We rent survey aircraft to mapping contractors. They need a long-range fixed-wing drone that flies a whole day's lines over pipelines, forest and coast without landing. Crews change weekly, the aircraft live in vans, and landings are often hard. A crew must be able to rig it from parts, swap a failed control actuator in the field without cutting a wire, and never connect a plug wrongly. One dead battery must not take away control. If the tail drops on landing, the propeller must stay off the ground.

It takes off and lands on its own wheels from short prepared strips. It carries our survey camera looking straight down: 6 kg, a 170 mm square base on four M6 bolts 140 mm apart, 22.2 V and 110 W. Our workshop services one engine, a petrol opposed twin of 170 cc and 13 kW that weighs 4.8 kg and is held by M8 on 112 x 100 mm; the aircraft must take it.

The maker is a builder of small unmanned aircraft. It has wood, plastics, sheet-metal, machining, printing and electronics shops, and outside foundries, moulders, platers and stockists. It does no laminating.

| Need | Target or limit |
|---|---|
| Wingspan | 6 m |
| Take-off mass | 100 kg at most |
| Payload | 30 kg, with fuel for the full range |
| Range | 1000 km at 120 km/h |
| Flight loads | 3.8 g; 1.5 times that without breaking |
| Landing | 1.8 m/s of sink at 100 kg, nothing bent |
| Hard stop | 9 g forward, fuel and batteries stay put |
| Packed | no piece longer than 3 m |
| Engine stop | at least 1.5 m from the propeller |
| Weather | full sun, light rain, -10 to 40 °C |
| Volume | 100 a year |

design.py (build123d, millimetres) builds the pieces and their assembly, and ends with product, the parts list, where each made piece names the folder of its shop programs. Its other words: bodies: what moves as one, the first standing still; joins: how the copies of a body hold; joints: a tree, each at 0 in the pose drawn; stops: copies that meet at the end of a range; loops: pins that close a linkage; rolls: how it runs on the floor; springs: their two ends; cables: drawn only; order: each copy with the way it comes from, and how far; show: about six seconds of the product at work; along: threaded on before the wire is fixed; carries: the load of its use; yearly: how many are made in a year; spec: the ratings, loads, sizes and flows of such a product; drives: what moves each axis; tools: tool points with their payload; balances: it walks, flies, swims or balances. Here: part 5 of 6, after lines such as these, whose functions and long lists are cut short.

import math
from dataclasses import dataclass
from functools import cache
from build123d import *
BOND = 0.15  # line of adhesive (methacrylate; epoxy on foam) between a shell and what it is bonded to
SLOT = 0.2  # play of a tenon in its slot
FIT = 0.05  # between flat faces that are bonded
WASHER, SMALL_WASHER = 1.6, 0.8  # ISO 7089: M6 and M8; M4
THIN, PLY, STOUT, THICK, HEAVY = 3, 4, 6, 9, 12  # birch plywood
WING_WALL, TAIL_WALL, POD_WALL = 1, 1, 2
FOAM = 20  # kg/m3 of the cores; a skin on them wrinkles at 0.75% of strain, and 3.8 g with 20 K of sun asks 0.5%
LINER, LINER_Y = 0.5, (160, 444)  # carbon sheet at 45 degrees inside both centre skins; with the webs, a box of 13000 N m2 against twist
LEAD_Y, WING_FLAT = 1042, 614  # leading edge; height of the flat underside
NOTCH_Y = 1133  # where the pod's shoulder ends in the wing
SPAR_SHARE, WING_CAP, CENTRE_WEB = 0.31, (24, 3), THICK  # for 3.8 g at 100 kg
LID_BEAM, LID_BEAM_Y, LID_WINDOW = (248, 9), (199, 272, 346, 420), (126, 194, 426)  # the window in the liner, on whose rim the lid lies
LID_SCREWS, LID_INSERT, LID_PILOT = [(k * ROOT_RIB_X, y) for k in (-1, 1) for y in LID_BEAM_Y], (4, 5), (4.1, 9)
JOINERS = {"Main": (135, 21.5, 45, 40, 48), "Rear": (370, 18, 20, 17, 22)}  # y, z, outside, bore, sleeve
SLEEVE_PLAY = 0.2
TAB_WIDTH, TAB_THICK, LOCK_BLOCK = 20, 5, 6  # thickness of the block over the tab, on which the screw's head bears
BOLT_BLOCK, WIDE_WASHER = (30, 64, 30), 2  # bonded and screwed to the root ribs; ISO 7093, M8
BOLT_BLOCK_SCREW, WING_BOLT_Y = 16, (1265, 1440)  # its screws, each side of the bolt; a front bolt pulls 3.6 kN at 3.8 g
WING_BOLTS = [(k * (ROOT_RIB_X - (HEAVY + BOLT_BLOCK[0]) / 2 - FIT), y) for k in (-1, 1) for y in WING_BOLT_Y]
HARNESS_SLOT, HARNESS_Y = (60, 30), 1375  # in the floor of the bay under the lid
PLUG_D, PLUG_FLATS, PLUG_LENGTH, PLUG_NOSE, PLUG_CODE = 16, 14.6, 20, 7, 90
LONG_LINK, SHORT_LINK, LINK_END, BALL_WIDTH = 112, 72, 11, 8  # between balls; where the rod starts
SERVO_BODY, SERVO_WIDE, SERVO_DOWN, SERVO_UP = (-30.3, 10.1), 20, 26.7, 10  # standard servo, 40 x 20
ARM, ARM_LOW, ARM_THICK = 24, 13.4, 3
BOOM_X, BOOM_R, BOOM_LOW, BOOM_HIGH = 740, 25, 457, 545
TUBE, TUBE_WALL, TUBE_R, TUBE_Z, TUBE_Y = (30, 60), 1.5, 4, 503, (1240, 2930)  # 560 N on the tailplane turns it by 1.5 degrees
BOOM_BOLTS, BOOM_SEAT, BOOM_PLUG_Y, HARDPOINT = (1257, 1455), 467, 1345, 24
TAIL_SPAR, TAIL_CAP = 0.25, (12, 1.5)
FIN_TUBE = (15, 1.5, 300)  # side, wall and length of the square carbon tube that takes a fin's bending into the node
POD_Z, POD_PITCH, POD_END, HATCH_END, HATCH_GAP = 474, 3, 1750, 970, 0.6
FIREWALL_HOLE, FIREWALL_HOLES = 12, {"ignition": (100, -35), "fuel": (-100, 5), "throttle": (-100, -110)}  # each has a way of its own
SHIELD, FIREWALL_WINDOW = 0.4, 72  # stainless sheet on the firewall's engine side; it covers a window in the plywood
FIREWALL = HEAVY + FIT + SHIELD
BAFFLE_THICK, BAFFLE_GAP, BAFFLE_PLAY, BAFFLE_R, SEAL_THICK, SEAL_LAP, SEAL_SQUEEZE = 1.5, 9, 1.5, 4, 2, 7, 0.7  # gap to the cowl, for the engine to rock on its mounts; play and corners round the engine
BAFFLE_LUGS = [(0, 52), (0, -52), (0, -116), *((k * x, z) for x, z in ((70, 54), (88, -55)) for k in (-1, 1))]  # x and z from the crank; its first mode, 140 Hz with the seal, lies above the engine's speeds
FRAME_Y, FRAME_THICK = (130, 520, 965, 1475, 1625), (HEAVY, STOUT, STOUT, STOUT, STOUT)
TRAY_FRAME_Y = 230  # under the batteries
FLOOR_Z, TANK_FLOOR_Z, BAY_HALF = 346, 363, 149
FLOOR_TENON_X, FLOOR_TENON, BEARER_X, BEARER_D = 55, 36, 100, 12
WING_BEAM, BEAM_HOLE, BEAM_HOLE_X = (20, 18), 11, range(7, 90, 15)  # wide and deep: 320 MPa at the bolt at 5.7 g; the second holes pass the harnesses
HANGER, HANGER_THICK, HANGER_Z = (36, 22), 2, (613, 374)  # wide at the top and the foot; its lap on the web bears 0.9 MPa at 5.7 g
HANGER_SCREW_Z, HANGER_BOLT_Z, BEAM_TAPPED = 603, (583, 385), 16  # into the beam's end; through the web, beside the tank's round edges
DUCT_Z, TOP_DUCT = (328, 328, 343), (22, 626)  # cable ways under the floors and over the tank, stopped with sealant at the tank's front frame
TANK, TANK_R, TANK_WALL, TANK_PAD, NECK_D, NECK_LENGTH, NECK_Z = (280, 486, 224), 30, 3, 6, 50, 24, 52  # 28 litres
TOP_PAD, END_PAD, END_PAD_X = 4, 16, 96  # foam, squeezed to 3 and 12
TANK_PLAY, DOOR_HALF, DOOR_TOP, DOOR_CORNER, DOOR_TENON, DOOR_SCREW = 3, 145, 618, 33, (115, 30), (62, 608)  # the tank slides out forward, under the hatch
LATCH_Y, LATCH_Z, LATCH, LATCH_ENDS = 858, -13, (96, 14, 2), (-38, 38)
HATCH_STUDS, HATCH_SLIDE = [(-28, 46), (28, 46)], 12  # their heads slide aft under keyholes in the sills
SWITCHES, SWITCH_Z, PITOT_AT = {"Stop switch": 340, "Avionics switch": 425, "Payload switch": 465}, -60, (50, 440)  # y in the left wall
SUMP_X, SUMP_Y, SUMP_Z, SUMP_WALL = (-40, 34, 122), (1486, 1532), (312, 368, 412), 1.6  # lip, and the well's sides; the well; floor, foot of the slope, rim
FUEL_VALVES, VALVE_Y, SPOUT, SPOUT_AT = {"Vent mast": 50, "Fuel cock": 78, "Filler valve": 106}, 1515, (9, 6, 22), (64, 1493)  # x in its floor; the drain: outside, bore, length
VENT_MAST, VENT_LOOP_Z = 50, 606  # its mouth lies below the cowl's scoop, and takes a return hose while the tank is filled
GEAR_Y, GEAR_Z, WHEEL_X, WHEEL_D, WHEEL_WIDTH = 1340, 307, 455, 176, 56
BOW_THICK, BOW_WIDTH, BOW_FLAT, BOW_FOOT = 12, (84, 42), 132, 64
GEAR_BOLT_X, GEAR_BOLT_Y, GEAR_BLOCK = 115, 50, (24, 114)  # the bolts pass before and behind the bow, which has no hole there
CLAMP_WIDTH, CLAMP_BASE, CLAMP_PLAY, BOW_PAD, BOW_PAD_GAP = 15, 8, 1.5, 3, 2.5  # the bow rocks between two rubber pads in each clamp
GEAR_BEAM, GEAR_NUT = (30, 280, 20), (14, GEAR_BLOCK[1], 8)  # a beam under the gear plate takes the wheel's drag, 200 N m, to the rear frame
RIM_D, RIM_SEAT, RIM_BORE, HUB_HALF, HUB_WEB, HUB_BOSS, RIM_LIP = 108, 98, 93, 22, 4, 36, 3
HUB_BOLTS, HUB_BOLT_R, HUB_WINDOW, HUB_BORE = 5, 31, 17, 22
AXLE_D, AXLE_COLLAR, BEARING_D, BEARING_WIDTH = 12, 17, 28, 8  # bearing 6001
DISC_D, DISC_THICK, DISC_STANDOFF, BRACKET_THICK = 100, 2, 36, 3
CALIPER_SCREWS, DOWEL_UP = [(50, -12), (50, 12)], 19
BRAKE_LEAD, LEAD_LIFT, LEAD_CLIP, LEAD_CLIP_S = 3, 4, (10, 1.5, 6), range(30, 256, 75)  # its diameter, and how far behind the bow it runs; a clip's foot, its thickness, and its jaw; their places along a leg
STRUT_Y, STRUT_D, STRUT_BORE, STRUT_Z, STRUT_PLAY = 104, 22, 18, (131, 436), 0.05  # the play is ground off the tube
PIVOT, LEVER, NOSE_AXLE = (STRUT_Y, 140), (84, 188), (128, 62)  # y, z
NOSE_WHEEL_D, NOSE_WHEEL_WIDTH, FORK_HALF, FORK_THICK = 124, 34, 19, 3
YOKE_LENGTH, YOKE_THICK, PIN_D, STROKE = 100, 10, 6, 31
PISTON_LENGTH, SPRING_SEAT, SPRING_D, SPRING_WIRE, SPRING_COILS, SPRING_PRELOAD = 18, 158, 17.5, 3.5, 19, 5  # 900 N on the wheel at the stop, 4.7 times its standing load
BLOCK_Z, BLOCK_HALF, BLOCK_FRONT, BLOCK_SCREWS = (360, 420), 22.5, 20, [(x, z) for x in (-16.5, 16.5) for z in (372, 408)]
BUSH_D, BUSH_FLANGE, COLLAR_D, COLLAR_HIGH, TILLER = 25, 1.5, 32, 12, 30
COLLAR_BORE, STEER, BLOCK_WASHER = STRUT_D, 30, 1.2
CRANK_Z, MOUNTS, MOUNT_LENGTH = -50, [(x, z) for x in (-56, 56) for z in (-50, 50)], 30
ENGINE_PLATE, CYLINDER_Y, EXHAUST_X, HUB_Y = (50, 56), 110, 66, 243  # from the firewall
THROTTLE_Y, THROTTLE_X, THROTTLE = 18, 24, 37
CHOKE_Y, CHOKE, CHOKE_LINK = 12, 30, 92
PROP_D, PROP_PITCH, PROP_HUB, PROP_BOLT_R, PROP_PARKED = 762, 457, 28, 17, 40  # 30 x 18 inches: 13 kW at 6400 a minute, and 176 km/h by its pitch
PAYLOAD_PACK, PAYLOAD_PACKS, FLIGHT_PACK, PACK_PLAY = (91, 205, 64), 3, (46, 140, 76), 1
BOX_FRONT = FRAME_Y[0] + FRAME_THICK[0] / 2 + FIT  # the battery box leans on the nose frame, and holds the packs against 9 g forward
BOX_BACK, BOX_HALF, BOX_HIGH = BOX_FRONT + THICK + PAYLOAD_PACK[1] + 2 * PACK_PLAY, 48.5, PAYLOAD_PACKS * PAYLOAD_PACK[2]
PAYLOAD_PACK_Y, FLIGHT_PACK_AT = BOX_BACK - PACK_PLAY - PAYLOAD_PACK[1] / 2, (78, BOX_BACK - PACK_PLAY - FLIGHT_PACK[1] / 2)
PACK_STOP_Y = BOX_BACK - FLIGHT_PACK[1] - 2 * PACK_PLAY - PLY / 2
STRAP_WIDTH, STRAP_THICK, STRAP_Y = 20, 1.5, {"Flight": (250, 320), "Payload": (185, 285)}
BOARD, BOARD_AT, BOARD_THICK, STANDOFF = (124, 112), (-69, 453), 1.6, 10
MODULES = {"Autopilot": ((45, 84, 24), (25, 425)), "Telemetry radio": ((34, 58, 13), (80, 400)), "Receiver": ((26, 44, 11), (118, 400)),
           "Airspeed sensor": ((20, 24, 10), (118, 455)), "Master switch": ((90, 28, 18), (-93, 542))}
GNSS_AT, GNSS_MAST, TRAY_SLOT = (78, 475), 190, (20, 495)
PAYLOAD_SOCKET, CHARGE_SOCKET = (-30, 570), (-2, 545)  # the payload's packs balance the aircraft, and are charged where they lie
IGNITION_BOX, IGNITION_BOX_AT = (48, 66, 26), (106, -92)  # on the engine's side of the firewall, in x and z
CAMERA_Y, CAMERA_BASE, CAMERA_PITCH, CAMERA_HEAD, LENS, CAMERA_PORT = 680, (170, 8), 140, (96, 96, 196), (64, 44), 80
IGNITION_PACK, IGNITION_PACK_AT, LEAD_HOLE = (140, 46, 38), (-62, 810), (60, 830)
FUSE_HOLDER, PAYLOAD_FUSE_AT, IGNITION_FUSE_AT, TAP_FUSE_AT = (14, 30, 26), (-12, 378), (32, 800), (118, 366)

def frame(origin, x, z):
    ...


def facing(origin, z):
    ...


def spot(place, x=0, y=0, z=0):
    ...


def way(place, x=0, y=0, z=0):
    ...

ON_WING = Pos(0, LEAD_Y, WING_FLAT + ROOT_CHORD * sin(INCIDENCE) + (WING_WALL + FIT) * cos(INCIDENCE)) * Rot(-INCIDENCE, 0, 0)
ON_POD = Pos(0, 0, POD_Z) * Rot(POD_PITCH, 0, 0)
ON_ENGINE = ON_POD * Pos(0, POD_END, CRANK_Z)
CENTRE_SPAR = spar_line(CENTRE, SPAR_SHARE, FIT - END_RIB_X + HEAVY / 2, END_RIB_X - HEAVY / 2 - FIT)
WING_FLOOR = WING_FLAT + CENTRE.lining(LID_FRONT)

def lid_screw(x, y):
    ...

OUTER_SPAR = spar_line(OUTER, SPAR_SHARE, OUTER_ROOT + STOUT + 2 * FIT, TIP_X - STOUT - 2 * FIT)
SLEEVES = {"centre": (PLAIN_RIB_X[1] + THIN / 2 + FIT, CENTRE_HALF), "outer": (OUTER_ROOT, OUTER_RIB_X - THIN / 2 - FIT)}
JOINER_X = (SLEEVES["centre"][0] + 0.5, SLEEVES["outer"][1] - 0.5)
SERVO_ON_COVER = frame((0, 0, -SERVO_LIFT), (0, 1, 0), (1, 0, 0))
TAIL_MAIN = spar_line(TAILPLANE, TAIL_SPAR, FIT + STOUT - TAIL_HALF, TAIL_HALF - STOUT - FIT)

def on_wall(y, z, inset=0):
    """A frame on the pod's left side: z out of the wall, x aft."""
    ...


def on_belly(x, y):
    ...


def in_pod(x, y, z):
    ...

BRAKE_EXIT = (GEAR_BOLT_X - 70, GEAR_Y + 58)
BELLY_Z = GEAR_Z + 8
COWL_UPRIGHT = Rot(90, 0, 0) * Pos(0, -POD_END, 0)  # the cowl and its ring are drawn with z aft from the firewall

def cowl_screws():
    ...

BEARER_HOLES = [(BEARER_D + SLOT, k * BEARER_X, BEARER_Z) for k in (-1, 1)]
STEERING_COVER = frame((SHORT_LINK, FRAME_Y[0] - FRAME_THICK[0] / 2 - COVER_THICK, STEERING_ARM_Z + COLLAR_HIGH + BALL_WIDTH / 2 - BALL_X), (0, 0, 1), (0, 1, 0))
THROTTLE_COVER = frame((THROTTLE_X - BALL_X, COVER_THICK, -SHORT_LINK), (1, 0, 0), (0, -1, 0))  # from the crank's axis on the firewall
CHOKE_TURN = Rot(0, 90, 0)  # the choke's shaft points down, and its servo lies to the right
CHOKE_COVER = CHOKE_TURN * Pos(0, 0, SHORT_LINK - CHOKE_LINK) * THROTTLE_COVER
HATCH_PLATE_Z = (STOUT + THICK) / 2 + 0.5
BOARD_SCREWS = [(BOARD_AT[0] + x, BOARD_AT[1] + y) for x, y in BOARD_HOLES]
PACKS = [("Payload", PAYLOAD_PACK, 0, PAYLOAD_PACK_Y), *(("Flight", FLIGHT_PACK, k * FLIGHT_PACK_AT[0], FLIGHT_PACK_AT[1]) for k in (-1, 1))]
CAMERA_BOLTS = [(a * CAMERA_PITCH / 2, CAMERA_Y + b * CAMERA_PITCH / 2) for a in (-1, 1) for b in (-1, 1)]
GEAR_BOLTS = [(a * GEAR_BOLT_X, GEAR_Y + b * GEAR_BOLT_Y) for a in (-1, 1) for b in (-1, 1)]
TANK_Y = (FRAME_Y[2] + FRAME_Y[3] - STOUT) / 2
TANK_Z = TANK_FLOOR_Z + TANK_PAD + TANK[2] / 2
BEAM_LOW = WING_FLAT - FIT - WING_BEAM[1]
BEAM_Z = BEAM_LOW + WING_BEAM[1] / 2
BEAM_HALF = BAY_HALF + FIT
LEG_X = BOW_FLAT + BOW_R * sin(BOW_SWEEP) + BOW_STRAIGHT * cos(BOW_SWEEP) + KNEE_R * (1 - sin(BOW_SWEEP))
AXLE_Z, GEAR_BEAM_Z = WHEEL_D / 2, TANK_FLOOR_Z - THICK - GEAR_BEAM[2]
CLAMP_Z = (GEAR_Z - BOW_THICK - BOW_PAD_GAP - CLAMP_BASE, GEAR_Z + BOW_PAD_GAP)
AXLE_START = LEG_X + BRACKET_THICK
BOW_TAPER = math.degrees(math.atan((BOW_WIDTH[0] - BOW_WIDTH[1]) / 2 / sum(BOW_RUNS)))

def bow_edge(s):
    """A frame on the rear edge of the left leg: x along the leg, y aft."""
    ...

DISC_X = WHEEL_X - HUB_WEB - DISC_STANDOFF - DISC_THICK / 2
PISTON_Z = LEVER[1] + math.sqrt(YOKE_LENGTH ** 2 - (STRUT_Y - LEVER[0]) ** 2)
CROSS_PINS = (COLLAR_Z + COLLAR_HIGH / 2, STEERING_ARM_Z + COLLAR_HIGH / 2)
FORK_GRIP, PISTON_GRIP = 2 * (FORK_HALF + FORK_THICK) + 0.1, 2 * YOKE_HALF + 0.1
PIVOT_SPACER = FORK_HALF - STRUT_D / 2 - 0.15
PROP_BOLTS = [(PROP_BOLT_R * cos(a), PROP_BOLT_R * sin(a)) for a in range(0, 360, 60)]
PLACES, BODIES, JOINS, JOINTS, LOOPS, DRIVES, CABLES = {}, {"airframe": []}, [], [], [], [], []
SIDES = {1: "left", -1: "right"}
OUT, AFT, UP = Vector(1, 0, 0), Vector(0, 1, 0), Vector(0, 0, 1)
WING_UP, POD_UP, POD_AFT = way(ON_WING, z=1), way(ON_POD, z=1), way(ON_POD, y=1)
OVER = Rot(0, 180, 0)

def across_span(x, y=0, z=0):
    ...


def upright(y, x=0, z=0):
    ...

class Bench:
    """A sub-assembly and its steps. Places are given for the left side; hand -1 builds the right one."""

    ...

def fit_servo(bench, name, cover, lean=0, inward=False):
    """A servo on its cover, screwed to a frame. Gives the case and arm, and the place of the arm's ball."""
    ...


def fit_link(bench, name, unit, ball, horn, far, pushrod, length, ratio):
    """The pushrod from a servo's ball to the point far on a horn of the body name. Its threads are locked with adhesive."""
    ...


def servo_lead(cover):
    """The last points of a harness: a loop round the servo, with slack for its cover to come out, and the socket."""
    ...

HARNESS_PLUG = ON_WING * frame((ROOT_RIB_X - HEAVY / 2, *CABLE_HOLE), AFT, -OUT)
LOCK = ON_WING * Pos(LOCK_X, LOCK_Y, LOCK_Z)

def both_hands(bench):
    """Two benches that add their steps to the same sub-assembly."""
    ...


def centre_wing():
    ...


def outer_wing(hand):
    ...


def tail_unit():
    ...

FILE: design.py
def pod_frames():
    """Frames, floors and sills."""
    pod = Bench("pod frames")
    plate = pod.put("Gear plate", Pos(0, 0, TANK_FLOOR_Z - THICK / 2))
    beams = pod.put("Gear beam", [Pos(k * GEAR_BOLT_X, GEAR_Y, GEAR_BEAM_Z + GEAR_BEAM[2] / 2) for k in (-1, 1)], -UP, 20, glue=plate)
    for k, beam in zip((-1, 1), beams):
        pod.put("Gear nut", Pos(k * GEAR_BOLT_X, GEAR_Y, TANK_FLOOR_Z - THICK + GEAR_NUT[2] / 2), UP, 20, glue=beam)
    pod.put("Tank pad", [Pos(0, TANK_Y + k * 190, TANK_FLOOR_Z + TANK_PAD / 2) for k in (-1, 1)], UP, 20, glue=plate)
    webs = []
    for side in both_hands(pod):
        flank, inner = side.sub("tank web"), BAY_HALF - PLY
        webs.append(flank.put("Tank web", across_span(BAY_HALF - PLY / 2), glue=plate))
        flank.put("Wing hanger", [across_span(BEAM_HALF + HANGER_THICK / 2, y) for y in WING_BOLT_Y], OUT, 20, glue=webs[-1])
        for name, x, out in (("Washer M4", inner, -OUT), ("Hanger bolt", inner - SMALL_WASHER, -OUT), ("Nut M4", BEAM_HALF + HANGER_THICK, OUT)):
            flank.drive_in(name, [frame((x, y, z), AFT, out) for y in WING_BOLT_Y for z in HANGER_BOLT_Z], 20)
        side.fit(flank, UP, 20)
    for k, y in enumerate(WING_BOLT_Y, 1):
        top = pod.sub(f"wing beam {k}")
        beam = top.put("Wing beam", Pos(0, y, BEAM_Z))
        top.put("Tank top pad", Pos(0, y, BEAM_LOW - TOP_PAD / 2), -UP, 20, glue=beam)
        if y < HARNESS_Y:
            top.drive_in("Harness bush", [facing((j * TOP_DUCT[0], y - WING_BEAM[0] / 2, BEAM_Z), -AFT) for j in (-1, 1)], 30, press=beam)
        pod.fit(top, UP, 30)
        for side in both_hands(pod):
            side.drive_in("Beam screw", across_span(BEAM_HALF + HANGER_THICK, y, HANGER_SCREW_Z), 20)
    frames = {}
    for index, name, k in ((2, "Tank front frame", -1), (3, "Tank rear frame", 1)):
        end = pod.sub(name.lower())
        frames[index] = end.put(name, upright(FRAME_Y[index]), glue=[plate, *webs] + beams * (k > 0))
        if k > 0:
            end.put("Tank end pad", [upright(FRAME_Y[index] - (STOUT + END_PAD) / 2, j * END_PAD_X, TANK_Z) * Rot(0, 0, 90) for j in (-1, 1)], -AFT, 20, glue=frames[index])
        else:
            end.drive_in("Door nut", [facing((j * DOOR_SCREW[0], FRAME_Y[index] + STOUT / 2, DOOR_SCREW[1]), AFT) for j in (-1, 1)], 20, press=frames[index])  # all tee nuts hold by their prongs
        pod.fit(end, AFT * k, 60)
    floor = pod.put("Payload floor", Pos(0, 0, FLOOR_Z - PLY / 2), -AFT, 20, glue=frames[2])
    socket = pod.drive_in("Panel socket", Pos(*PAYLOAD_SOCKET, FLOOR_Z), 30, glue=floor)
    pod.drive_in("Charge socket", Pos(*CHARGE_SOCKET, FLOOR_Z), 30, glue=floor)
    pod.drive_in("Tee nut M6", [facing((x, y, FLOOR_Z - PLY), -UP) for x, y in CAMERA_BOLTS], 20, press=floor)
    frames[1] = pod.put("Bay frame", upright(FRAME_Y[1]), -AFT, 20, glue=floor)
    pod.put("Floor bearer", [upright((FRAME_Y[1] + FRAME_Y[2]) / 2, x, z) for _, x, z in BEARER_HOLES], -AFT, 470, glue=[frames[1], frames[2]])
    tray = pod.put("Avionics tray", Pos(0, 0, FLOOR_Z - PLY / 2), -AFT, 20, glue=frames[1])
    frames[0] = pod.put("Nose frame", upright(FRAME_Y[0]), -AFT, 20, glue=tray)
    frames["tray"] = pod.put("Tray frame", upright(TRAY_FRAME_Y), -UP, 20, glue=tray)
    pod.put("Standoff", [Pos(x, y, FLOOR_Z) for x, y in BOARD_SCREWS], UP, 20)
    pod.drive_in("Standoff screw", [facing((x, y, FLOOR_Z - PLY), -UP) for x, y in BOARD_SCREWS], 15)
    sills = [side.put("Sill", ON_POD, OUT, 60, glue=[*(frames[k] for k in (0, 1, 2, 3)), web_]) for side, web_ in zip(both_hands(pod), webs)]
    frames[4] = pod.put("Rear frame", upright(FRAME_Y[4]), POD_AFT, 150, glue=sills)
    wall = pod.put("Firewall", ON_POD * upright(POD_END - FIREWALL + HEAVY / 2), POD_AFT, 30, glue=sills)
    shield = pod.put("Fire shield", ON_POD * upright(POD_END - SHIELD / 2), POD_AFT, 30, glue=wall)
    pod.drive_in("Firewall grommet", [ON_POD * facing((x, POD_END, z), AFT) for x, z in FIREWALL_HOLES.values()], 20, press=wall)  # grommets hold by their lips
    pod.put("Ignition box", ON_POD * frame((IGNITION_BOX_AT[0], POD_END, IGNITION_BOX_AT[1]), OUT, AFT), POD_AFT, 30, glue=shield)
    block_ = pod.put("Strut block", Pos(0, STRUT_Y, 0), -AFT, 20)
    for name, seat in (("Wide washer M5", 0), ("Block screw", BLOCK_WASHER)):
        pod.drive_in(name, [facing((x, FRAME_Y[0] + FRAME_THICK[0] / 2 + seat, z), AFT) for x, z in BLOCK_SCREWS], 25)
    for z, come in zip(BLOCK_Z, (-UP, UP)):
        pod.drive_in("Strut bush", facing((0, STRUT_Y, z), come), 20, press=block_)
    steering = fit_servo(pod, "steering", STEERING_COVER, inward=True)
    front = pod.put("Box front", upright(BOX_FRONT + THICK / 2, 0, FLOOR_Z), AFT, 20, glue=[frames[0], tray])
    box = pod.sub("battery box")
    back = box.put("Box back", upright(BOX_BACK + PLY / 2, 0, FLOOR_Z), glue=tray)
    for side in both_hands(box):
        cheek = side.put("Box side", across_span(BOX_HALF + THIN / 2, 0, FLOOR_Z), -AFT, 20, glue=[front, back, tray])
        side.put("Pack stop", upright(PACK_STOP_Y, 0, FLOOR_Z), OUT, 20, glue=[cheek, tray])
    pod.fit(box, UP, 200)
    for name, size, x, y in PACKS:
        pack = tray
        for k in range(PAYLOAD_PACKS if name == "Payload" else 1):
            pack = pod.put(f"{name} battery", Pos(x, y, FLOOR_Z + k * size[2]), UP, 200, rests=pack)
        pod.steps.append({"put": [pod.copy(f"{name} strap", Pos(x, at, FLOOR_Z), tie=pack) for at in STRAP_Y[name]], "in_place": "tied"})
    return pod, frames | {"firewall": wall}, tray, floor, socket, shield, sills, steering


def fit_tank(bench):
    """The tank is lowered under the hatch, slid aft on its pads and strapped to its rear frame, and the door closes its bay."""
    unit = bench.sub("tank")
    tank = unit.put("Fuel tank", Pos(0, TANK_Y, TANK_Z) * Rot(0, 0, 180), rests=["Tank pad-1", "Tank pad-2"])
    unit.drive_in("Tank cap", TANK_CAP, 20, press=tank)  # its screw swells the rubber in the neck
    bench.fit(unit)
    bench.steps[-1]["path"] = [bench.xyz(-AFT * 600), bench.xyz(UP * 300)]
    bench.steps.append({"put": [bench.copy("Tank strap", Pos(0, 0, TANK_Z), tie=tank)], "in_place": "tied"})
    face = FRAME_Y[2] - STOUT / 2
    bench.put("Tank door", upright(face - THIN / 2))
    bench.steps[-1]["path"] = [bench.xyz(UP * (PLY + 0.5)), bench.xyz(-AFT * 80), bench.xyz(UP * 300)]
    for name, seat in (("Washer M6", THIN), ("Door screw", THIN + WASHER)):
        bench.drive_in(name, [upright(face - seat, k * DOOR_SCREW[0], DOOR_SCREW[1]) for k in (-1, 1)], 70)


def fuel_sump(rear_frame):
    sump = Bench("fuel sump")
    sump.put("Fuel sump", Pos(0, 0, 0), glue=rear_frame)
    for name, x in FUEL_VALVES.items():
        sump.put(name, frame((x, VALVE_Y, SUMP_Z[0] + SUMP_WALL), OUT, -UP), UP, 150)
        sump.drive_in("Valve nut", frame((x, VALVE_Y, SUMP_Z[0]), OUT, -UP), VENT_MAST + 5)
    return sump


TANK_CAP = frame((0, TANK_Y + TANK[1] / 2 + NECK_LENGTH, TANK_Z + NECK_Z), -OUT, AFT)
HUB = ON_ENGINE * facing((0, HUB_Y, 0), AFT) * Rot(0, 0, PROP_PARKED)

def nose_leg():
    leg, at = Bench("nose leg"), lambda z: Pos(0, STRUT_Y, z)
    strut = leg.put("Strut", at(0), body="steering")
    collar = leg.put("Strut collar", at(CROSS_PINS[0]), UP, 100, body="steering")
    leg.put("Cross pin", across_span(-COLLAR_D / 2, STRUT_Y, CROSS_PINS[0]), OUT, 35, body="steering", press=[strut, collar])
    leg.put("Piston", at(PISTON_Z), -UP, 175, body="piston")
    yoke = Pos(0, *LEVER) * Rot(math.degrees(math.atan2(PISTON_Z - LEVER[1], STRUT_Y - LEVER[0])), 0, 0)
    leg.put("Yoke", yoke, -AFT, 50, body="yoke")

    def pin(name, grip, y, z, body):
        leg.drive_in(name, across_span(grip / 2 - FIT, y, z), grip + 10, body=body)

    def clip(grip, y, z, body, pin_name):
        place = across_span(-grip / 2 - FIT - 0.7, y, z)
        leg.put("Clip", place, way(place, x=-1), 10, body=body, snap=pin_name)

    pin("Piston pin", PISTON_GRIP, STRUT_Y, PISTON_Z, "piston")
    clip(PISTON_GRIP, STRUT_Y, PISTON_Z, "piston", "Piston pin-1")
    leg.put("Strut spring", at(SPRING_SEAT), -UP, 160, body="steering")
    leg.put("Spring seat", at(PIVOT[1]), -UP, 35, body="steering")
    fork = leg.sub("fork")
    fork.put("Fork plate", across_span(FORK_HALF + FORK_THICK / 2), body="fork")
    axle = across_span(0, *NOSE_AXLE)
    fork.drive_in("Nose axle", axle * Pos(0, 0, FORK_HALF + FORK_THICK), 60, body="fork")
    fork.step([fork.copy("Nose wheel sleeve", axle, "fork"), fork.copy("Nose hub", axle, "nose wheel"), fork.copy("Nose tyre", axle, "nose wheel")], -OUT, 60)
    fork.put("Fork plate", across_span(-FORK_HALF - FORK_THICK / 2), -OUT, 20, body="fork")
    fork.drive_in("Nut M6", axle * OVER * Pos(0, 0, FORK_HALF + FORK_THICK), 20, body="fork")
    leg.fit(fork, -UP, 90)
    leg.put("Pivot spacer", [across_span(k * (FORK_HALF - PIVOT_SPACER / 2), *PIVOT) for k in (-1, 1)], AFT, 30, body="fork")
    for k, (y, z) in enumerate((PIVOT, LEVER), 1):
        pin("Fork pin", FORK_GRIP, y, z, "fork")
        clip(FORK_GRIP, y, z, "fork", f"Fork pin-{k}")
    leg.hinge("steering", "airframe", at(BLOCK_Z[0]), (-STEER, STEER))
    JOINTS.append({"name": "piston", "type": "slide", "on": "steering", "moves": "piston", "at": [0, STRUT_Y, PISTON_Z], "axis": [0, 0, -1], "range": [0, STROKE]})
    leg.hinge("fork", "steering", across_span(0, *PIVOT))  # fork and yoke swing only as far as the piston's stroke lets them
    leg.hinge("yoke", "fork", across_span(0, *LEVER))
    leg.hinge("nose wheel", "fork", axle)
    LOOPS.append({"between": ["yoke", "piston"]} | leg.axis(across_span(0, STRUT_Y, PISTON_Z)))
    return leg, strut


def main_wheel(hand):
    wheel, body = Bench(f"{SIDES[hand]} wheel", hand), f"{SIDES[hand]} wheel"
    hub = across_span(WHEEL_X, GEAR_Y, AXLE_Z)
    halves = [hub * Rot(180, 0, 0), hub]
    bolts = [hub * Rot(0, 0, k * 360 / HUB_BOLTS) * Pos(HUB_BOLT_R, 0, 0) for k in range(HUB_BOLTS)]
    tyre_ = wheel.put("Main tyre", hub, body=body)
    seats = []
    for place in halves:
        if seats:
            wheel.put("Hub ring", hub, OUT, 40, body=body)
        seats.append(wheel.put("Hub half", place, way(place, z=1), 40, body=body, flat="Y", press=tyre_))
    wheel.drive_in("Wheel bolt", [at * Pos(0, 0, HUB_WEB) for at in bolts], 80, body=body)
    wheel.put("Disc spacer", [at * Pos(0, 0, -HUB_WEB - DISC_STANDOFF / 2) for at in bolts], -OUT, 60, body=body)
    wheel.put("Brake disc", hub * Pos(0, 0, DISC_X - WHEEL_X), -OUT, 20, body=body, flat="Y")
    wheel.drive_in("Disc nut", [at * Pos(0, 0, DISC_X - WHEEL_X - DISC_THICK / 2) * OVER for at in bolts], 20, body=body)
    for place, seat in zip(halves, seats):
        if seat == seats[1]:
            wheel.put("Bearing spacer", hub, OUT, 50)
        at = place * Pos(0, 0, HUB_HALF - BEARING_WIDTH)
        wheel.step([wheel.copy("Bearing inner ring", at, flat="X"), wheel.copy("Bearing outer ring", at, body, "X", press=seat)], way(place, z=1), 50)
    JOINTS.append({"name": body, "type": "hinge", "on": "airframe", "moves": body, "at": wheel.xyz(hub.position), "axis": [1, 0, 0]})
    return wheel


def main_gear():
    gear = Bench("main gear")
    bow = gear.put("Gear bow", Pos(0, GEAR_Y, 0))
    for side in both_hands(gear):
        at = lambda x, y=0, z=0: across_span(x, GEAR_Y + y, AXLE_Z + z)
        side.drive_in("Bracket dowel", at(AXLE_START - 12, 0, DOWEL_UP), 20, press=bow)
        side.put("Caliper bracket", at(LEG_X + BRACKET_THICK / 2), OUT, 20)
        side.drive_in("Main axle", at(AXLE_START), 35)
        side.drive_in("Nut M12", at(LEG_X - BOW_THICK) * OVER, 20)
        side.fit(main_wheel(side.hand), OUT, 100)
        side.drive_in("Nut M10", at(WHEEL_X + HUB_HALF), 20)
        side.put("Brake caliper", at(AXLE_START), AFT, 40, flat="Y")
        side.drive_in("Caliper screw", [at(LEG_X, *screw) * OVER for screw in CALIPER_SCREWS], 15)
        side.put("Lead clip", [Pos(0, GEAR_Y + FIT, 0) * bow_edge(s) * Rot(0, 0, -BOW_TAPER) for s in LEAD_CLIP_S], AFT, 15, glue=bow)
    return gear


def power_unit(bench, wall):
    # Crankcase, cylinders and silencers are one piece; the mounts and the throttle sit at its cold end, by the carburettor
    upright_ = ON_POD * COWL_UPRIGHT.inverse()
    for side in both_hands(bench):
        ring = side.sub("cowl ring")
        seat = ring.put("Cowl ring left", upright_, glue=wall)
        for place in cowl_screws()[::2]:
            ring.drive_in("Insert", upright_ * place * Pos(0, 0, -POD_WALL - BOND), 12, press=seat)  # inserts are melted in
        side.fit(ring, POD_AFT, 300)
    unit, turns = Bench("engine"), {"throttle": ON_ENGINE * across_span(0, THROTTLE_Y), "choke": ON_ENGINE * CHOKE_TURN * across_span(0, CHOKE_Y)}
    turns = {name: place * Rot(0, 0, -90) for name, place in turns.items()}
    parts = [unit.copy("Engine", ON_ENGINE), unit.copy("Crankshaft", HUB, "propeller")]
    levers = {name: unit.copy(f"{name.title()} lever", place, name) for name, place in turns.items()}
    unit.step([*parts, *levers.values()])
    mounts = [ON_ENGINE * facing((x, 0, z), AFT) for x, z in MOUNTS]
    unit.put("Engine mount", mounts, -POD_AFT, 25)
    servos = {name: fit_servo(bench, name, ON_ENGINE * cover, inward=True) for name, cover in (("throttle", THROTTLE_COVER), ("choke", CHOKE_COVER))}
    bench.fit(unit, POD_AFT, 120)
    for name, seat in (("Wide washer M8", FIREWALL), ("Bolt M8", FIREWALL + WIDE_WASHER)):
        bench.drive_in(name, [at * OVER * Pos(0, 0, seat) for at in mounts], 50, down=220)
    for name, swing, pushrod, length in (("choke", CHOKE, "Choke pushrod", CHOKE_LINK), ("throttle", THROTTLE, "Short pushrod", SHORT_LINK)):
        bench.hinge(name, "airframe", turns[name], (-swing, swing))
        fit_link(bench, name, *servos[name], levers[name], spot(turns[name], 0, ARM, THROTTLE_X), pushrod, length - 2 * LINK_END, 1)
    bench.hinge("propeller", "airframe", HUB)
    DRIVES.append({"joint": "propeller", "by": parts, "rated": 18, "peak": 20, "speed": 7000 * 6})
    baffle = bench.sub("baffle")
    plate = baffle.put("Baffle", ON_ENGINE * upright(CYLINDER_Y + BAFFLE_THICK / 2))
    baffle.put("Baffle seal", ON_ENGINE * upright(CYLINDER_Y - SEAL_THICK / 2), -POD_AFT, 20, glue=plate)
    bench.fit(baffle, POD_AFT, 200)
    bench.drive_in("Baffle screw", [ON_ENGINE * facing((x, CYLINDER_Y + BAFFLE_THICK, z), AFT) for x, z in BAFFLE_LUGS], 150)
    bench.put("Cowl", upright_, POD_AFT, 300)
    for place in cowl_screws():
        bench.drive_in("Cowl screw", upright_ * place, 15)


def hatch():
    lid = Bench("hatch")
    shell, catch = lid.put("Nose hatch", ON_POD), lid.sub("catch")
    plate = catch.put("Hatch plate", ON_POD * Pos(0, 0, HATCH_PLATE_Z), glue=shell)
    for x, y in HATCH_STUDS:
        insert = catch.drive_in("Tee nut M6", ON_POD * Pos(x, y, HATCH_PLATE_Z + THICK / 2), 20, press=plate)
        catch.drive_in("Hatch stud", ON_POD * Pos(x, y, -STOUT / 2 - 0.3) * OVER, 20, glue=insert)  # set to the sill, then locked with adhesive
    lid.fit(catch, -POD_UP, 30)
    for side in both_hands(lid):
        tongue = side.put("Latch tongue", LATCH_SEAT, -OUT, 30, flat="X", glue=shell)
        side.drive_in("Insert", LATCH_SEAT * Pos(0, 0, -POD_WALL - BOND), 12, press=tongue)
    return lid


LATCH_SEAT = ON_POD * on_wall(LATCH_Y, LATCH_Z)
SWITCH_SEATS = {name: ON_POD * on_wall(y, SWITCH_Z) for name, y in SWITCHES.items()}
PITOT_SEAT = ON_POD * on_belly(*PITOT_AT)


def aircraft():
    # Machine screws that have no lock nut carry a nylon locking patch
    craft = Bench("aircraft")
    tub = craft.put("Pod tub", ON_POD)
    skeleton, frames, tray, floor, socket, wall, sills, (servo, ball) = pod_frames()
    craft.fit(skeleton, POD_UP, 300)
    JOINS.extend([piece, tub, "glue"] for piece in [*frames.values(), *sills])
    for name, seat in SWITCH_SEATS.items():
        craft.put(name, seat * Pos(0, 0, -POD_WALL - SLOT), way(seat, z=-1), 60, 200)
        craft.drive_in("Switch nut", seat, 30)
    craft.fit(fuel_sump(frames[3]), UP, 380)
    craft.drive_in("Pitot probe", PITOT_SEAT, 20, glue=tub)
    for side in both_hands(craft):
        side.drive_in("Belly grommet", ON_POD * on_belly(*in_pod(*BRAKE_EXIT, BELLY_Z)), 10, press=tub)
        side.put("Latch plate", LATCH_SEAT * Pos(0, 0, LATCH[2] / 2), OUT, 20)
        side.drive_in("Plate screw", [LATCH_SEAT * Pos(x, 0, LATCH[2]) for x in LATCH_ENDS], 15)
        side.drive_in("Nut M3", [LATCH_SEAT * Pos(x, 0, -POD_WALL - FIT) * OVER for x in LATCH_ENDS], 45)
    power_unit(craft, wall)
    craft.put("Pod deck", ON_POD, POD_UP, 200, glue=[tub, frames[2], *sills])

    leg, strut = nose_leg()
    craft.fit(leg, -UP, 150)
    tiller = craft.put("Tiller", Pos(0, STRUT_Y, CROSS_PINS[1]), UP, 120, body="steering")
    craft.put("Cross pin", across_span(-COLLAR_D / 2, STRUT_Y, CROSS_PINS[1]), -OUT, 35, 120, body="steering", press=[strut, tiller])
    fit_link(craft, "steering", servo, ball, tiller, Vector(0, STRUT_Y - TILLER, ball.position.Z), "Short pushrod", SHORT_LINK - 2 * LINK_END, TILLER / ARM)
    for k, beam in ((-1, "Gear beam-1"), (1, "Gear beam-2")):
        seat = craft.put("Gear block", Pos(k * GEAR_BOLT_X, GEAR_Y, (GEAR_BEAM_Z + CLAMP_Z[1]) / 2), -UP, 60, glue=beam)
        craft.put("Bow pad", Pos(k * GEAR_BOLT_X, GEAR_Y, CLAMP_Z[1] - BOW_PAD / 2), -UP, 20, glue=seat)
    craft.fit(main_gear(), -UP, 60)
    for side in both_hands(craft):
        stirrup = side.sub("gear clamp")
        seat = stirrup.put("Gear clamp", across_span(GEAR_BOLT_X, GEAR_Y))
        stirrup.put("Bow pad", Pos(GEAR_BOLT_X, GEAR_Y, CLAMP_Z[0] + CLAMP_BASE + BOW_PAD / 2), UP, 30, glue=seat)
        side.fit(stirrup, -UP, 40)
    craft.drive_in("Washer M6", [facing((x, y, CLAMP_Z[0]), -UP) for x, y in GEAR_BOLTS], 10)
    craft.drive_in("Gear bolt", [facing((x, y, CLAMP_Z[0] - WASHER), -UP) for x, y in GEAR_BOLTS], 90)

    fit_tank(craft)
    craft.put("Power board", Pos(*BOARD_AT, FLOOR_Z + STANDOFF), UP, 200)
    craft.drive_in("Board screw", [Pos(x, y, FLOOR_Z + STANDOFF + BOARD_THICK) for x, y in BOARD_SCREWS], 20)
    for name, at in [*((name, at) for name, (_, at) in MODULES.items()), ("Satellite receiver", GNSS_AT)]:
        craft.put(name, Pos(*at, FLOOR_Z), UP, 200, glue=tray if at[1] < FRAME_Y[1] else floor)  # on foam tape, which peels off
    craft.put("Ignition battery", Pos(*IGNITION_PACK_AT, FLOOR_Z), UP, 200, glue=floor)  # on hook-and-loop tape, which peels off
    for name, at, base in (("Payload fuse", PAYLOAD_FUSE_AT, tray), ("Ignition fuse", IGNITION_FUSE_AT, floor)):
        craft.put(name, Pos(*at, FLOOR_Z), UP, 200, glue=base)
    craft.put("Tap fuse", [Pos(k * TAP_FUSE_AT[0], TAP_FUSE_AT[1], FLOOR_Z) * Rot(0, 0, 90) for k in (-1, 1)], UP, 200, glue=tray)
    craft.put("Survey camera", Pos(0, CAMERA_Y, FLOOR_Z), UP, 300)
    craft.drive_in("Washer M6", [Pos(x, y, FLOOR_Z + CAMERA_BASE[1]) for x, y in CAMERA_BOLTS], 200)
    craft.drive_in("Camera bolt", [Pos(x, y, FLOOR_Z + CAMERA_BASE[1] + WASHER) for x, y in CAMERA_BOLTS], 200)
    craft.drive_in("Harness plug", Pos(*PAYLOAD_SOCKET, FLOOR_Z), 200, press=socket)  # held by its push-pull lock

    wing, sockets = centre_wing()
    craft.fit(wing, UP, 120)
    craft.drive_in("Wide washer M8", [Pos(x, y, WING_FLOOR + BOLT_BLOCK[2]) for x, y in WING_BOLTS], 70)
    craft.drive_in("Wing bolt", [Pos(x, y, WING_FLOOR + BOLT_BLOCK[2] + WIDE_WASHER) for x, y in WING_BOLTS], 90)
    for side in both_hands(craft):
        side.drive_in("Harness plug" if side.hand > 0 else "Coded plug", HARNESS_PLUG, 30, down=80, press=sockets[side.hand])  # held by its push-pull lock
    craft.fit(tail_unit(), -UP, 100)
    for side in both_hands(craft):
        side.drive_in("Washer M8", [facing((BOOM_X, y, BOOM_SEAT), -UP) for y in BOOM_BOLTS], 30)
        side.drive_in("Boom bolt", [facing((BOOM_X, y, BOOM_SEAT - WASHER), -UP) for y in BOOM_BOLTS], 190)
        for size, (y, z, *_) in JOINERS.items():
            side.put(f"{size} joiner", ON_WING * across_span(sum(JOINER_X) / 2, y, z), OUT, 420)
        side.fit(outer_wing(side.hand), OUT, 420)
        side.drive_in("Lock screw", LOCK * Pos(0, 0, SLOT + LOCK_BLOCK), 40)
    lid = craft.sub("wing lid")
    sheet = lid.put("Wing lid", ON_WING)
    lid.put("Lid beam", [ON_WING * lid_screw(0, y) * upright(0, 0, -WING_WALL - 2 * FIT - LID_BEAM[1] / 2) for y in LID_BEAM_Y], -WING_UP, 20, glue=sheet)
    craft.fit(lid, WING_UP, 30)
    for at in LID_SCREWS:
        craft.drive_in("Lid screw", ON_WING * lid_screw(*at) * Pos(0, 0, FIT / 2), 15)
    craft.put("Propeller", HUB, POD_AFT, 50, body="propeller")
    craft.put("Propeller washer", HUB * Pos(0, 0, PROP_HUB + PLY / 2), POD_AFT, 20, body="propeller")
    craft.drive_in("Propeller bolt", [HUB * Pos(x, y, PROP_HUB + PLY) for x, y in PROP_BOLTS], 50, body="propeller")
    craft.fit(hatch())
    craft.steps[-1]["path"] = [craft.xyz(-POD_AFT * HATCH_SLIDE), craft.xyz(POD_UP * 100)]
    for side in both_hands(craft):
        side.drive_in("Latch screw", LATCH_SEAT * Pos(0, 0, LATCH[2]), 20)
    return craft.steps


ORDER = aircraft()


# Leads and hoses in the pod
BOARD_PLUGS = {"J1": (-40, -45), "J2": (-16, -46), "J3": (-28, 47), "J4": (28, 47), "J5": (22, -47), "J6": (-56, 10), "J7": (0, 49), "J8": (55, 12),
               "J9": (56, -5), "J10": (56, -36), "J11": (55, -19)}


def pod_wiring():
    pod, top = Bench("wiring"), FLOOR_Z + STANDOFF + BOARD_THICK + 12
    plug = lambda name, dx=0: [(BOARD_AT[0] + BOARD_PLUGS[name][0] + dx, BOARD_AT[1] + BOARD_PLUGS[name][1], top + rise) for rise in (0, 18)]
    lid = lambda name, dx=0, dy=0: [(MODULES[name][1][0] + dx, MODULES[name][1][1] + dy, FLOOR_Z + MODULES[name][0][2] + rise) for rise in (0, 14)]
    rear = lambda x, y, z: spot(ON_ENGINE, x, y, z)
    fuse = lambda at, dy, dx=0: [(at[0] + dx, at[1] + dy, FLOOR_Z + FUSE_HOLDER[2] + rise) for rise in (0, 14)]
    switch = lambda name, dx, dy: [spot(SWITCH_SEATS[f"{name} switch"], dx, dy, -POD_WALL - gap) for gap in (22, 34)]
    for k in (-1, 1):
        x, y = k * FLIGHT_PACK_AT[0], FLIGHT_PACK_AT[1] + FLIGHT_PACK[1] / 2
        end = lid("Master switch", 18 * k - 18)
        pod.cable(8, [(x, y, FLOOR_Z + 40), (x, y + 20, FLOOR_Z + 50), ((x + end[0][0]) / 2, y + 60, top + 64), (end[0][0], end[0][1] - 25, top + 40), *end[::-1]], "red rubber")
        holder = (k * TAP_FUSE_AT[0], TAP_FUSE_AT[1])
        pod.cable(3, [(x + 12 * k, y, FLOOR_Z + 30), (x + 16 * k, y + 12, FLOOR_Z + 44), *fuse(holder, 0, -8 * k)[::-1]], "red rubber")
        pod.cable(3, [*fuse(holder, 0, 8 * k), (70 + 40 * k, 400, top + 70), *switch("Avionics", -5, 4 * k)[::-1]], "red rubber")
    pod.cable(4, [*switch("Avionics", 5, 0), (40, 412, top + 60), *plug("J2")[::-1]], "red rubber")
    pod.cable(8, [*lid("Master switch", -18), (BOARD_AT[0] - 28, BOARD_AT[1] + 15, top + 48), *plug("J1")[::-1]], "red rubber")
    pod.cable(6, [*plug("J5"), *lid("Autopilot", -12, -16)[::-1]])
    pod.cable(3, [*plug("J11"), *lid("Autopilot", -12, 16)[::-1]], "red rubber")
    pod.cable(3, [*plug("J10"), (30, 396, top + 36), *lid("Telemetry radio", 0, 12)[::-1]], "red rubber")
    for name, dy in (("Telemetry radio", -32), ("Receiver", -16), ("Airspeed sensor", 16)):
        pod.cable(3, [*lid("Autopilot", 12, dy), *lid(name, 0, dy / 4)[::-1]])
    pod.cable(3, [*lid("Autopilot", 12, 32), (GNSS_AT[0] - 14, GNSS_AT[1] - 6, FLOOR_Z + 80), (GNSS_AT[0] - 12, GNSS_AT[1], FLOOR_Z + GNSS_MAST)])
    sensor = MODULES["Airspeed sensor"]
    pod.cable(4, [spot(PITOT_SEAT, z=-10), spot(PITOT_SEAT, z=-25), (TRAY_SLOT[0] + 16, TRAY_SLOT[1], FLOOR_Z - 14), (TRAY_SLOT[0] + 16, TRAY_SLOT[1], FLOOR_Z + 8),
                  (GNSS_AT[0], GNSS_AT[1] + 24, FLOOR_Z + 22), (sensor[1][0], sensor[1][1] + 30, FLOOR_Z + 7), (sensor[1][0], sensor[1][1] + sensor[0][1] / 2, FLOOR_Z + 5)], "clear")
    steering = [spot(STEERING_COVER * SERVO_ON_COVER, SERVO_BODY[0] - gap, 3, -20) for gap in (8, 0)]
    pod.cable(4, [*plug("J6"), (-116, 360, 410), (-114, 220, 422), (-88, 172, 426), (-62, FRAME_Y[0] + 12, 425), (-56, FRAME_Y[0] - 20, 422), (-26, 76, 404), (18, 75, 398), (30, 90, 397), *steering])
    back = PAYLOAD_PACK_Y + PAYLOAD_PACK[1] / 2
    for k in range(PAYLOAD_PACKS - 1):
        z = FLOOR_Z + k * PAYLOAD_PACK[2]
        pod.cable(6, [(0, back, z + PAYLOAD_PACK[2] + 50), (0, back + 22, z + PAYLOAD_PACK[2] + 30), (8, back + 22, z + 66), (12, back, z + 50)], "red rubber")
    pod.cable(6, [(*PAYLOAD_SOCKET, FLOOR_Z + PLUG_LENGTH), (*PAYLOAD_SOCKET, FLOOR_Z + 110), *((-10, CAMERA_Y - CAMERA_HEAD[1] / 2 - gap, FLOOR_Z + 160) for gap in (25, 0))])
    pod.cable(6, [(0, back, FLOOR_Z + 50), *fuse(PAYLOAD_FUSE_AT, -8)[::-1]], "red rubber")
    pod.cable(6, [*fuse(PAYLOAD_FUSE_AT, 8, 3), (50, 436, FLOOR_Z + 76), *switch("Payload", -5, 0)[::-1]], "red rubber")
    pod.cable(6, [*fuse(PAYLOAD_FUSE_AT, 8, -3), (2, 410, FLOOR_Z + 72), (14, 470, FLOOR_Z + 60), (TRAY_SLOT[0] - 12, TRAY_SLOT[1] + 7, FLOOR_Z + 10), (TRAY_SLOT[0] - 12, TRAY_SLOT[1] + 7, FLOOR_Z - 14),
                  (2, FRAME_Y[1], DUCT_Z[0] - 18), (CHARGE_SOCKET[0], CHARGE_SOCKET[1] - 8, FLOOR_Z - 38), (*CHARGE_SOCKET, FLOOR_Z - PLUG_LENGTH)], "red rubber")
    pod.cable(6, [*switch("Payload", 5, 0), (70, 506, FLOOR_Z + 76), (8, 492, FLOOR_Z + 46), (TRAY_SLOT[0] - 18, TRAY_SLOT[1], FLOOR_Z + 10),
                  (TRAY_SLOT[0] - 20, TRAY_SLOT[1] + 4, FLOOR_Z - 14), (-18, FRAME_Y[1], DUCT_Z[0] - 15), (PAYLOAD_SOCKET[0] + 3, PAYLOAD_SOCKET[1] - 14, FLOOR_Z - 42), (*PAYLOAD_SOCKET, FLOOR_Z - PLUG_LENGTH)], "red rubber")
    for name, k in (("J3", -1), ("J4", 1)):
        end = [Vector(k * p.X, p.Y, p.Z) for p in (spot(HARNESS_PLUG, z=50), spot(HARNESS_PLUG, z=PLUG_LENGTH))]
        x, z = k * TOP_DUCT[0], TOP_DUCT[1]
        pod.cable(7, [*plug(name), (k * 100, FRAME_Y[1] - 10, 440), (k * 150, 600, 475), (k * 150, 820, 488), (k * 120, 880, 545), (k * 50, 915, z - 8), (x, FRAME_Y[2] - 15, z), (x, FRAME_Y[2] + 15, z),
                      *((x, y, BEAM_Z) for y in (NOTCH_Y - 30, WING_BOLT_Y[0] - 25, WING_BOLT_Y[0] + 25, HARNESS_Y - 38)), (k * 14, HARNESS_Y - 3, WING_FLAT), (k * 20, HARNESS_Y + 6, WING_FLAT + 28), (k * 42, HARNESS_Y - 16, WING_FLAT + 40), *end])

    def under_floor(start, lane):
        return [*start, (TRAY_SLOT[0] + lane / 2 - 2, TRAY_SLOT[1] - 2, FLOOR_Z + 22), (TRAY_SLOT[0] + lane / 2 - 2, TRAY_SLOT[1], FLOOR_Z - 8), (lane + 8, FRAME_Y[1] - 2, DUCT_Z[0] - 4),
                (lane + 28, FRAME_Y[1] + 30, DUCT_Z[0] - 4), (lane + LENS[0], CAMERA_Y, DUCT_Z[0] - 4), (lane, FRAME_Y[2] - 60, DUCT_Z[1] - 4), (lane, FRAME_Y[2], DUCT_Z[1] - 4), (lane, GEAR_Y - 90, DUCT_Z[2])]

    for k in (-1, 1):
        leg = [(k * at.X, GEAR_Y + at.Y, at.Z) for at in [*(spot(bow_edge(s), y=LEAD_LIFT) for s in LEAD_CLIP_S), spot(bow_edge(300), y=12)]]
        pod.cable(BRAKE_LEAD, [*under_floor(plug("J7", 3 * k), 15 * k), (k * BRAKE_EXIT[0], BRAKE_EXIT[1] - 14, BELLY_Z + 26), (k * BRAKE_EXIT[0], BRAKE_EXIT[1], BELLY_Z + 8), (k * BRAKE_EXIT[0], BRAKE_EXIT[1], BELLY_Z - 4),
                      (k * GEAR_BOLT_X, GEAR_Y + GEAR_BLOCK[1] / 2 + 5, GEAR_Z - 6), *leg, *((k * (AXLE_START + 4), GEAR_Y + DISC_D / 2, AXLE_Z + z) for z in (38, 18))])
    bay = lambda lane: [(lane, FRAME_Y[3] - 10, DUCT_Z[2]), (lane, FRAME_Y[3] + 20, DUCT_Z[2] + 3), (4 * lane, FRAME_Y[4], 395)]
    through = lambda name, dx=0: [spot(ON_POD, FIREWALL_HOLES[name][0] + dx, POD_END + y, FIREWALL_HOLES[name][1]) for y in (-35, 8)]
    servos = lambda dx: [*under_floor(plug("J8", dx), dx - 5), *bay(dx - 5), *through("throttle", dx)]
    pod.cable(3, [*servos(1.6), rear(-85, 22, -74), rear(-56, 16, -84), *servo_lead(ON_ENGINE * THROTTLE_COVER)[2:]])
    pod.cable(3, [*servos(-1.6), rear(-92, 24, -52), rear(-72, 26, -38), rear(-62, 14, -28), *servo_lead(ON_ENGINE * CHOKE_COVER)[-2:]])
    pod.cable(2.5, [*under_floor(lid("Autopilot", -12, 32), 10), *bay(10)[:2], (8, SUMP_Y[1] + 20, 362), (-16, SUMP_Y[1] + 34, 450), spot(TANK_CAP, z=40), spot(TANK_CAP, z=4)])  # the tank's level sender
    box = lambda dx, y, dz=IGNITION_BOX[1] / 2: spot(ON_POD, IGNITION_BOX_AT[0] + dx, POD_END + y, IGNITION_BOX_AT[1] + dz)
    battery = Vector(IGNITION_PACK_AT[0] + IGNITION_PACK[0] / 2, IGNITION_PACK_AT[1], FLOOR_Z + 20)
    beside = lambda z: [(125, 385, z - 8), (135, FRAME_Y[1] - 60, z - 8), (135, FRAME_Y[1] + 40, z), (125, CAMERA_Y + 70, z - 20)]
    pod.cable(4, [*under_floor(plug("J9"), 5), *bay(5), *through("ignition", -2.2), box(-9, 20, 44), box(-9, 20)])
    pod.cable(4, [battery, battery + OUT * 10 + UP * 14, *fuse(IGNITION_FUSE_AT, -8)[::-1]], "red rubber")
    pod.cable(4, [*fuse(IGNITION_FUSE_AT, 8), *beside(420)[::-1], *switch("Stop", -5, 4)[::-1]], "red rubber")
    pod.cable(4, [*switch("Stop", 5, 4), *beside(412), (*LEAD_HOLE, FLOOR_Z + 14), (*LEAD_HOLE, FLOOR_Z - 8), (0, FRAME_Y[2] - 15, DUCT_Z[1] + 1), (0, FRAME_Y[2] + 15, DUCT_Z[1] + 1), (0, GEAR_Y - 90, DUCT_Z[2]),
                  *bay(0), *through("ignition", 2.2), box(0, 20, 44), box(0, 20)], "red rubber")
    pod.cable(3, [*switch("Stop", 0, -4), (100, 400, 450), (0, 490, 440), *lid("Master switch", 30)[::-1]])
    cap = lambda k: [rear(k * 132, CYLINDER_Y - 40, -4), rear(k * 132, CYLINDER_Y - 11, 0)]
    pod.cable(6, [box(12, IGNITION_BOX[2], 15), box(16, 45, 20), *cap(1)])
    pod.cable(6, [box(0, IGNITION_BOX[2], 15), rear(104, 50, -5), rear(84, 68, 44), rear(0, 70, 66), rear(-84, 68, 44), rear(-120, 58, 10), *cap(-1)])
    barb = lambda angle: [spot(TANK_CAP * Rot(0, 0, angle), 14, 0, z) for z in (16, 30)]
    valve = lambda name, dy=0: [(FUEL_VALVES[name], VALVE_Y + dy, SUMP_Z[0] + SUMP_WALL + z) for z in (32, 85)]
    pod.cable(6, [*barb(210), (45, 1538, 516), (95, 1526, 460), *valve("Filler valve")[::-1]], "yellow rubber")
    pod.cable(6, [*barb(330), (4, 1546, 504), (60, 1534, 448), *valve("Fuel cock", 5)[::-1]], "yellow rubber")
    pod.cable(6, [*valve("Fuel cock", -5), (60, 1516, 428), (10, 1575, 440), (-40, FRAME_Y[4], 480), (-88, FRAME_Y[4] + 50, 548), *through("fuel"), rear(-90, 30, 48), rear(-60, 44, 26), rear(-11, 45, 10)], "yellow rubber")
    pod.cable(6, [*barb(90), (3, 1534, 578), (25, 1530, VENT_LOOP_Z), (48, 1518, 578), *valve("Vent mast")[::-1]], "clear")  # vent, looped over the tank's top


pod_wiring()


# What each piece is
WHITE, CARBON = "#e4eaf7 paint", "#202224 plastic"


def made(material, finish, names):
    return {name: {"folder": name.lower().replace("rudder servo", "servo").replace(" ", "_"), "material": material, "finish": finish} for name in names.split(", ")}


def bought(what, finish, material, grams, *threads):
    return {"bought": what, "finish": finish, "material": material, "grams": grams} | ({"threads": list(threads)} if threads else {})


def thread(d, start, end, male=False, pitch=None):
    return {"male": male, "d": d, "pitch": pitch or {3: 0.5, 4: 0.7, 5: 0.8, 6: 1, 8: 1.25, 10: 1.5}[d], "from": list(start), "to": list(end)}


def carbon_tube(outside, bore, length):
    return bought(f"carbon tube {outside:g} x {bore:g} x {length:.0f}", CARBON, "carbon fibre", round(math.pi / 4 * (outside ** 2 - bore ** 2) * length * 0.00155))


def carbon_strip(width, thickness, line):
    length = round(math.dist(*line)) - 2
    return bought(f"pultruded carbon strip {width} x {thickness} x {length}", CARBON, "carbon fibre", round(width * thickness * length * 0.00155))


def box_tube(wide, high, wall, length):
    return bought(f"carbon tube, rectangular {wide} x {high} x {wall} x {length}", CARBON, "carbon fibre", round(2 * wall * (wide + high - 2 * wall) * length * 0.00155))


def carbon_sheet(litres):
    return bought(f"carbon sheet {LINER}, woven at 45 degrees, cut to size", CARBON, "carbon fibre", round(litres * 1550))


def foam_core(litres):
    return bought(f"rigid polystyrene block EPS 100, {FOAM} kg/m3, cut with a hot wire", "white plastic", "expanded polystyrene", math.ceil(litres * FOAM))


# Litres in each core; the shop's own foam is soft and seven times as heavy, so this is bought
CORES = {"Centre inner nose core": 3.07, "Centre inner rear core": 4.5, "Centre sleeve nose core": 1.46, "Centre sleeve rear core": 2.54, "Centre edge core": 3.98,
         "Tailplane nose core": 4.64, "Tailplane rear core": 7.77, "Fin nose core": 1.08}

HANDED_CORES = {"Outer sleeve nose core": 2.83, "Outer sleeve rear core": 5.02, "Outer long nose core": 10.77, "Outer long rear core": 14.36}
SERVO = "servo 40 x 20, brushless, 8.4 V, 4.5 N m at 4 A"
ENGINE = "petrol motor, a two-stroke opposed twin engine, 170 cc, 13 kW, with carburettor, choke, air filter and silencers"
HINGE, BALL_LINK, NOSE_WHEEL = "pinned hinge 20 x 50, nylon", "ball link M3 with flanged ball", "wheel 124 x 34, rubber on an aluminium hub, running on its sleeve in two sealed ball races 12 x 21 x 5"
PIECES = (
    made("ABS", WHITE, "Pod tub, Pod deck, Nose hatch, Wing lid, Centre upper skin, Centre lower skin, Outer upper skin left, Outer lower skin left, Outer upper skin right, "
         "Outer lower skin right, Tailplane upper skin, Tailplane lower skin, Boom half left, Boom half right, Cone outer half left, Cone inner half left, Cone outer half right, "
         "Cone inner half right, Fin inner skin left, Fin outer skin left, Fin inner skin right, Fin outer skin right, Ventral skin left, Ventral skin right, Tail stub, "
         "Flap upper skin, Flap lower skin, Aileron upper skin, Aileron lower skin, Elevator upper skin, Elevator lower skin, Rudder inner skin, Rudder outer skin")
    | made("plywood", "birch", "Root rib, Centre rib, Sleeve stop rib, Sleeve rib, Boom rib, Centre main web, Centre rear web, Boom plate, Outer rib a, Outer rib b, "
           "Outer rib c, Outer rib g, Outer main web, Centre web doubler, Outer web doubler, Lid beam, Tip spigot, Wing horn rib, Elevator horn rib, Rudder horn rib, Tank door, "
           "Servo frame, Boom former, Cone former, Hardpoint, Boom plug plate, "
           "Fin main web, Fin rib, Ventral root rib, Ventral web, Tailplane rib, Tailplane end rib, Tailplane main web, Nose frame, Tray frame, Bay frame, Tank front frame, Tank rear frame, "
           "Rear frame, Firewall, Sill, Hatch plate, Avionics tray, Payload floor, Gear plate, Tank web, Box front")
    | made("plywood", WHITE, "Centre end rib, Outer rear web, Fin root rib, Fin rear web, Tailplane rear web, Flap spar, Aileron spar, Elevator spar, Rudder spar, Wing surface rib, Elevator rib, Rudder rib")
    | made("plywood", WHITE, "Gear block") | made("beech", "beech", "Bolt block, Gear beam")
    | made("spruce", "spruce", "Flap edge strip, Aileron edge strip, Elevator edge strip, Rudder edge strip")
    | made("beech", "beech", "Flap hinge block, Flap hinge wedge, Aileron hinge block, Aileron hinge wedge, Tail hinge block, Tail hinge wedge")
    | made("PPSU", "#e4eaf7 plastic", "Cowl")
    | made("PETG", WHITE, "Wing tip left, Wing tip right")
    | made("PA12", WHITE, "Fin tip, Skid, Servo cover left, Servo cover right")
    | made("PA12", "#30343c paint", "Rudder servo cover left, Rudder servo cover right")
    | made("PA12", "white plastic", "Tail node left, Tail node right, Latch tongue, Cowl ring left, Cowl ring right, Steering servo mount")
    | made("HDPE", "white plastic", "Fuel tank")
    | made("foam", "dark grey plastic", "Tank pad, Tank top pad, Tank end pad")
    | made("acetal (POM)", "black plastic", "Latch plate, Piston, Spring seat")
    | made("aluminium 7075-T6", WHITE, "Gear bow")
    | made("aluminium 7075-T6", "aluminium", "Strut, Fork plate, Yoke, Tail pin, Boom sleeve, Gear nut")
    | made("aluminium 5052-H32", "aluminium", "Baffle") | made("silicone", "red rubber", "Baffle seal") | made("stainless steel 304", "stainless steel", "Fire shield")
    | made("aluminium 6061-T6", "aluminium", "Lock tab, Lock block, Boom nut, Horn, Hub half, Bearing spacer, Disc spacer, Caliper bracket, Pivot spacer, Strut block, Strut collar, Tiller, Propeller washer")
    | made("alloy steel 42CrMo4", "blackened steel", "Main axle")  # from quenched and tempered bar
    | made("stainless steel 420", "stainless steel", "Brake disc")
    | made("spring steel", "steel", "Strut spring")
    | made("FR4", "green plastic", "Power board")
    | made("plywood", "birch", "Box side, Box back, Pack stop") | made("PA12", "white plastic", "Fuel sump") | made("rubber NBR", "black rubber", "Bow pad")
    | made("aluminium 7075-T6", "aluminium", "Wing beam, Wing hanger") | made("aluminium 7075-T6", WHITE, "Gear clamp") | made("aluminium 6061-T6", "aluminium", "Hub ring")
    | {f"{size} {part} sleeve": carbon_tube(outside, joiner + SLEEVE_PLAY, x1 - x0) for size, (_, _, joiner, _, outside) in JOINERS.items() for part, (x0, x1) in SLEEVES.items()}
    | {f"{size} joiner": carbon_tube(outside, bore, JOINER_X[1] - JOINER_X[0]) for size, (_, _, outside, bore, _) in JOINERS.items()}
    | {name: foam_core(litres) for name, litres in CORES.items()} | {f"{name} {side}": foam_core(litres) for name, litres in HANDED_CORES.items() for side in SIDES.values()}
    | {name: {"bought": part} for name, part in {
        "Mount screw": "TAPPING 2.9x19", "Door screw": "ISO4762 M6x16", "Lid screw": "ISO7380 M3x6", "Baffle screw": "ISO7380 M4x8", "Nut M12": "ISO7040 M12", "Plate screw": "ISO7380 M3x10", "Nut M3": "ISO10511 M3",
        "Servo screw": "TAPPING 2.9x13", "Cover screw": "TAPPING 2.2x9.5", "Link screw": "ISO4762 M3x12", "Caliper screw": "ISO4762 M4x10",
        "Wheel bolt": "ISO4762 M4x55", "Block screw": "ISO4762 M5x20", "Lock screw": "ISO4762 M5x20", "Propeller bolt": "ISO4762 M5x45", "Nose axle": "ISO4762 M6x55",
        "Camera bolt": "ISO4762 M6x16", "Gear bolt": "ISO4762 M6x80", "Bolt M8": "ISO4762 M8x25", "Wing bolt": "ISO4762 M8x50", "Boom bolt": "ISO4762 M8x180", "Board screw": "ISO7380 M3x6", "Standoff screw": "ISO7380 M3x8",
        "Cowl screw": "ISO7380 M4x8", "Latch screw": "ISO7380 M4x10", "Tail screw": "ISO7380 M5x40", "Nut M4": "ISO10511 M4", "Nut M6": "ISO7040 M6", "Nut M10": "ISO7040 M10",
        "Washer M6": "ISO7089 M6", "Washer M8": "ISO7089 M8", "Bracket dowel": "ISO2338 5x12", "Hatch stud": "ISO4762 M6x16", "Insert": "INSERT M4x6",
        "Beam screw": "ISO7380 M6x16", "Hanger bolt": "ISO7380 M4x14", "Washer M4": "ISO7089 M4", "Rib screw": "TAPPING 4.8x38", "Choke pushrod": "ROD M3x70",
        "Long pushrod": "ROD M3x90", "Short pushrod": "ROD M3x50", "Clip": "DIN6799 5", "Bearing inner ring": "BEARING 6001", "Bearing outer ring": "BEARING 6001"}.items()}
    | {"Centre spar cap": carbon_strip(*WING_CAP, CENTRE_SPAR), "Outer spar cap": carbon_strip(*WING_CAP, OUTER_SPAR), "Tailplane spar cap": carbon_strip(*TAIL_CAP, TAIL_MAIN),
       "Boom tube": box_tube(*TUBE, TUBE_WALL, TUBE_Y[1] - TUBE_Y[0]), "Fin tube": box_tube(FIN_TUBE[0], *FIN_TUBE), "Upper liner": carbon_sheet(0.226), "Lower liner": carbon_sheet(0.252),
       "Cross pin": bought(f"slotted spring pin ISO 8752 4 x {COLLAR_D}", "blackened steel", "spring steel", 2),
       "Lid insert": bought("threaded insert M3 x 5 for bonding, knurled brass", "brass", "brass", 0.25, thread(3, (0, 0, 0), (0, 0, -LID_INSERT[1]))),
       "Floor bearer": carbon_tube(BEARER_D, BEARER_D - 2, FRAME_Y[2] - FRAME_Y[1] + STOUT),
       "Tee nut M6": bought("tee nut M6 x 9, four prongs, steel", "zinc steel", "steel", 4, thread(6, (0, 0, 1.3), (0, 0, -7.7))),
       "Door nut": bought("tee nut M6 x 7, four prongs, steel", "zinc steel", "steel", 3.5, thread(6, (0, 0, 1.3), (0, 0, -5.7))),
       "Disc nut": bought("all-metal lock nut DIN 980 V M4, steel", "zinc steel", "steel", 0.9, thread(4, (0, 0, 0), (0, 0, 4.2))),
       "Wide washer M5": bought("large washer ISO 7093 M5, steel", "zinc steel", "steel", 1.5), "Wide washer M8": bought("large washer ISO 7093 M8, steel", "zinc steel", "steel", 6),
       "Standoff": bought("brass board spacer M3 x 10, hexagonal, tapped through", "brass", "brass", 1.6, thread(3, (0, 0, 0), (0, 0, STANDOFF))),
       "Fork pin": bought(f"grooved clevis pin {PIN_D} x {FORK_GRIP:.0f}, hardened stainless", "stainless steel", "stainless steel", 11),
       "Piston pin": bought(f"grooved clevis pin {PIN_D} x {PISTON_GRIP:.0f}, hardened stainless", "stainless steel", "stainless steel", 9),
       "Strut bush": bought("flanged plain bush 22 x 25 x 16.5, flange 32, plastic", "black plastic", "acetal", 3),
       "Hinge fixed leaf": bought(HINGE, "white plastic", "nylon", 0.8), "Hinge moving leaf": bought(HINGE, "white plastic", "nylon", 0.6),
       "Servo case": bought(SERVO, "black plastic", "aluminium", 74),
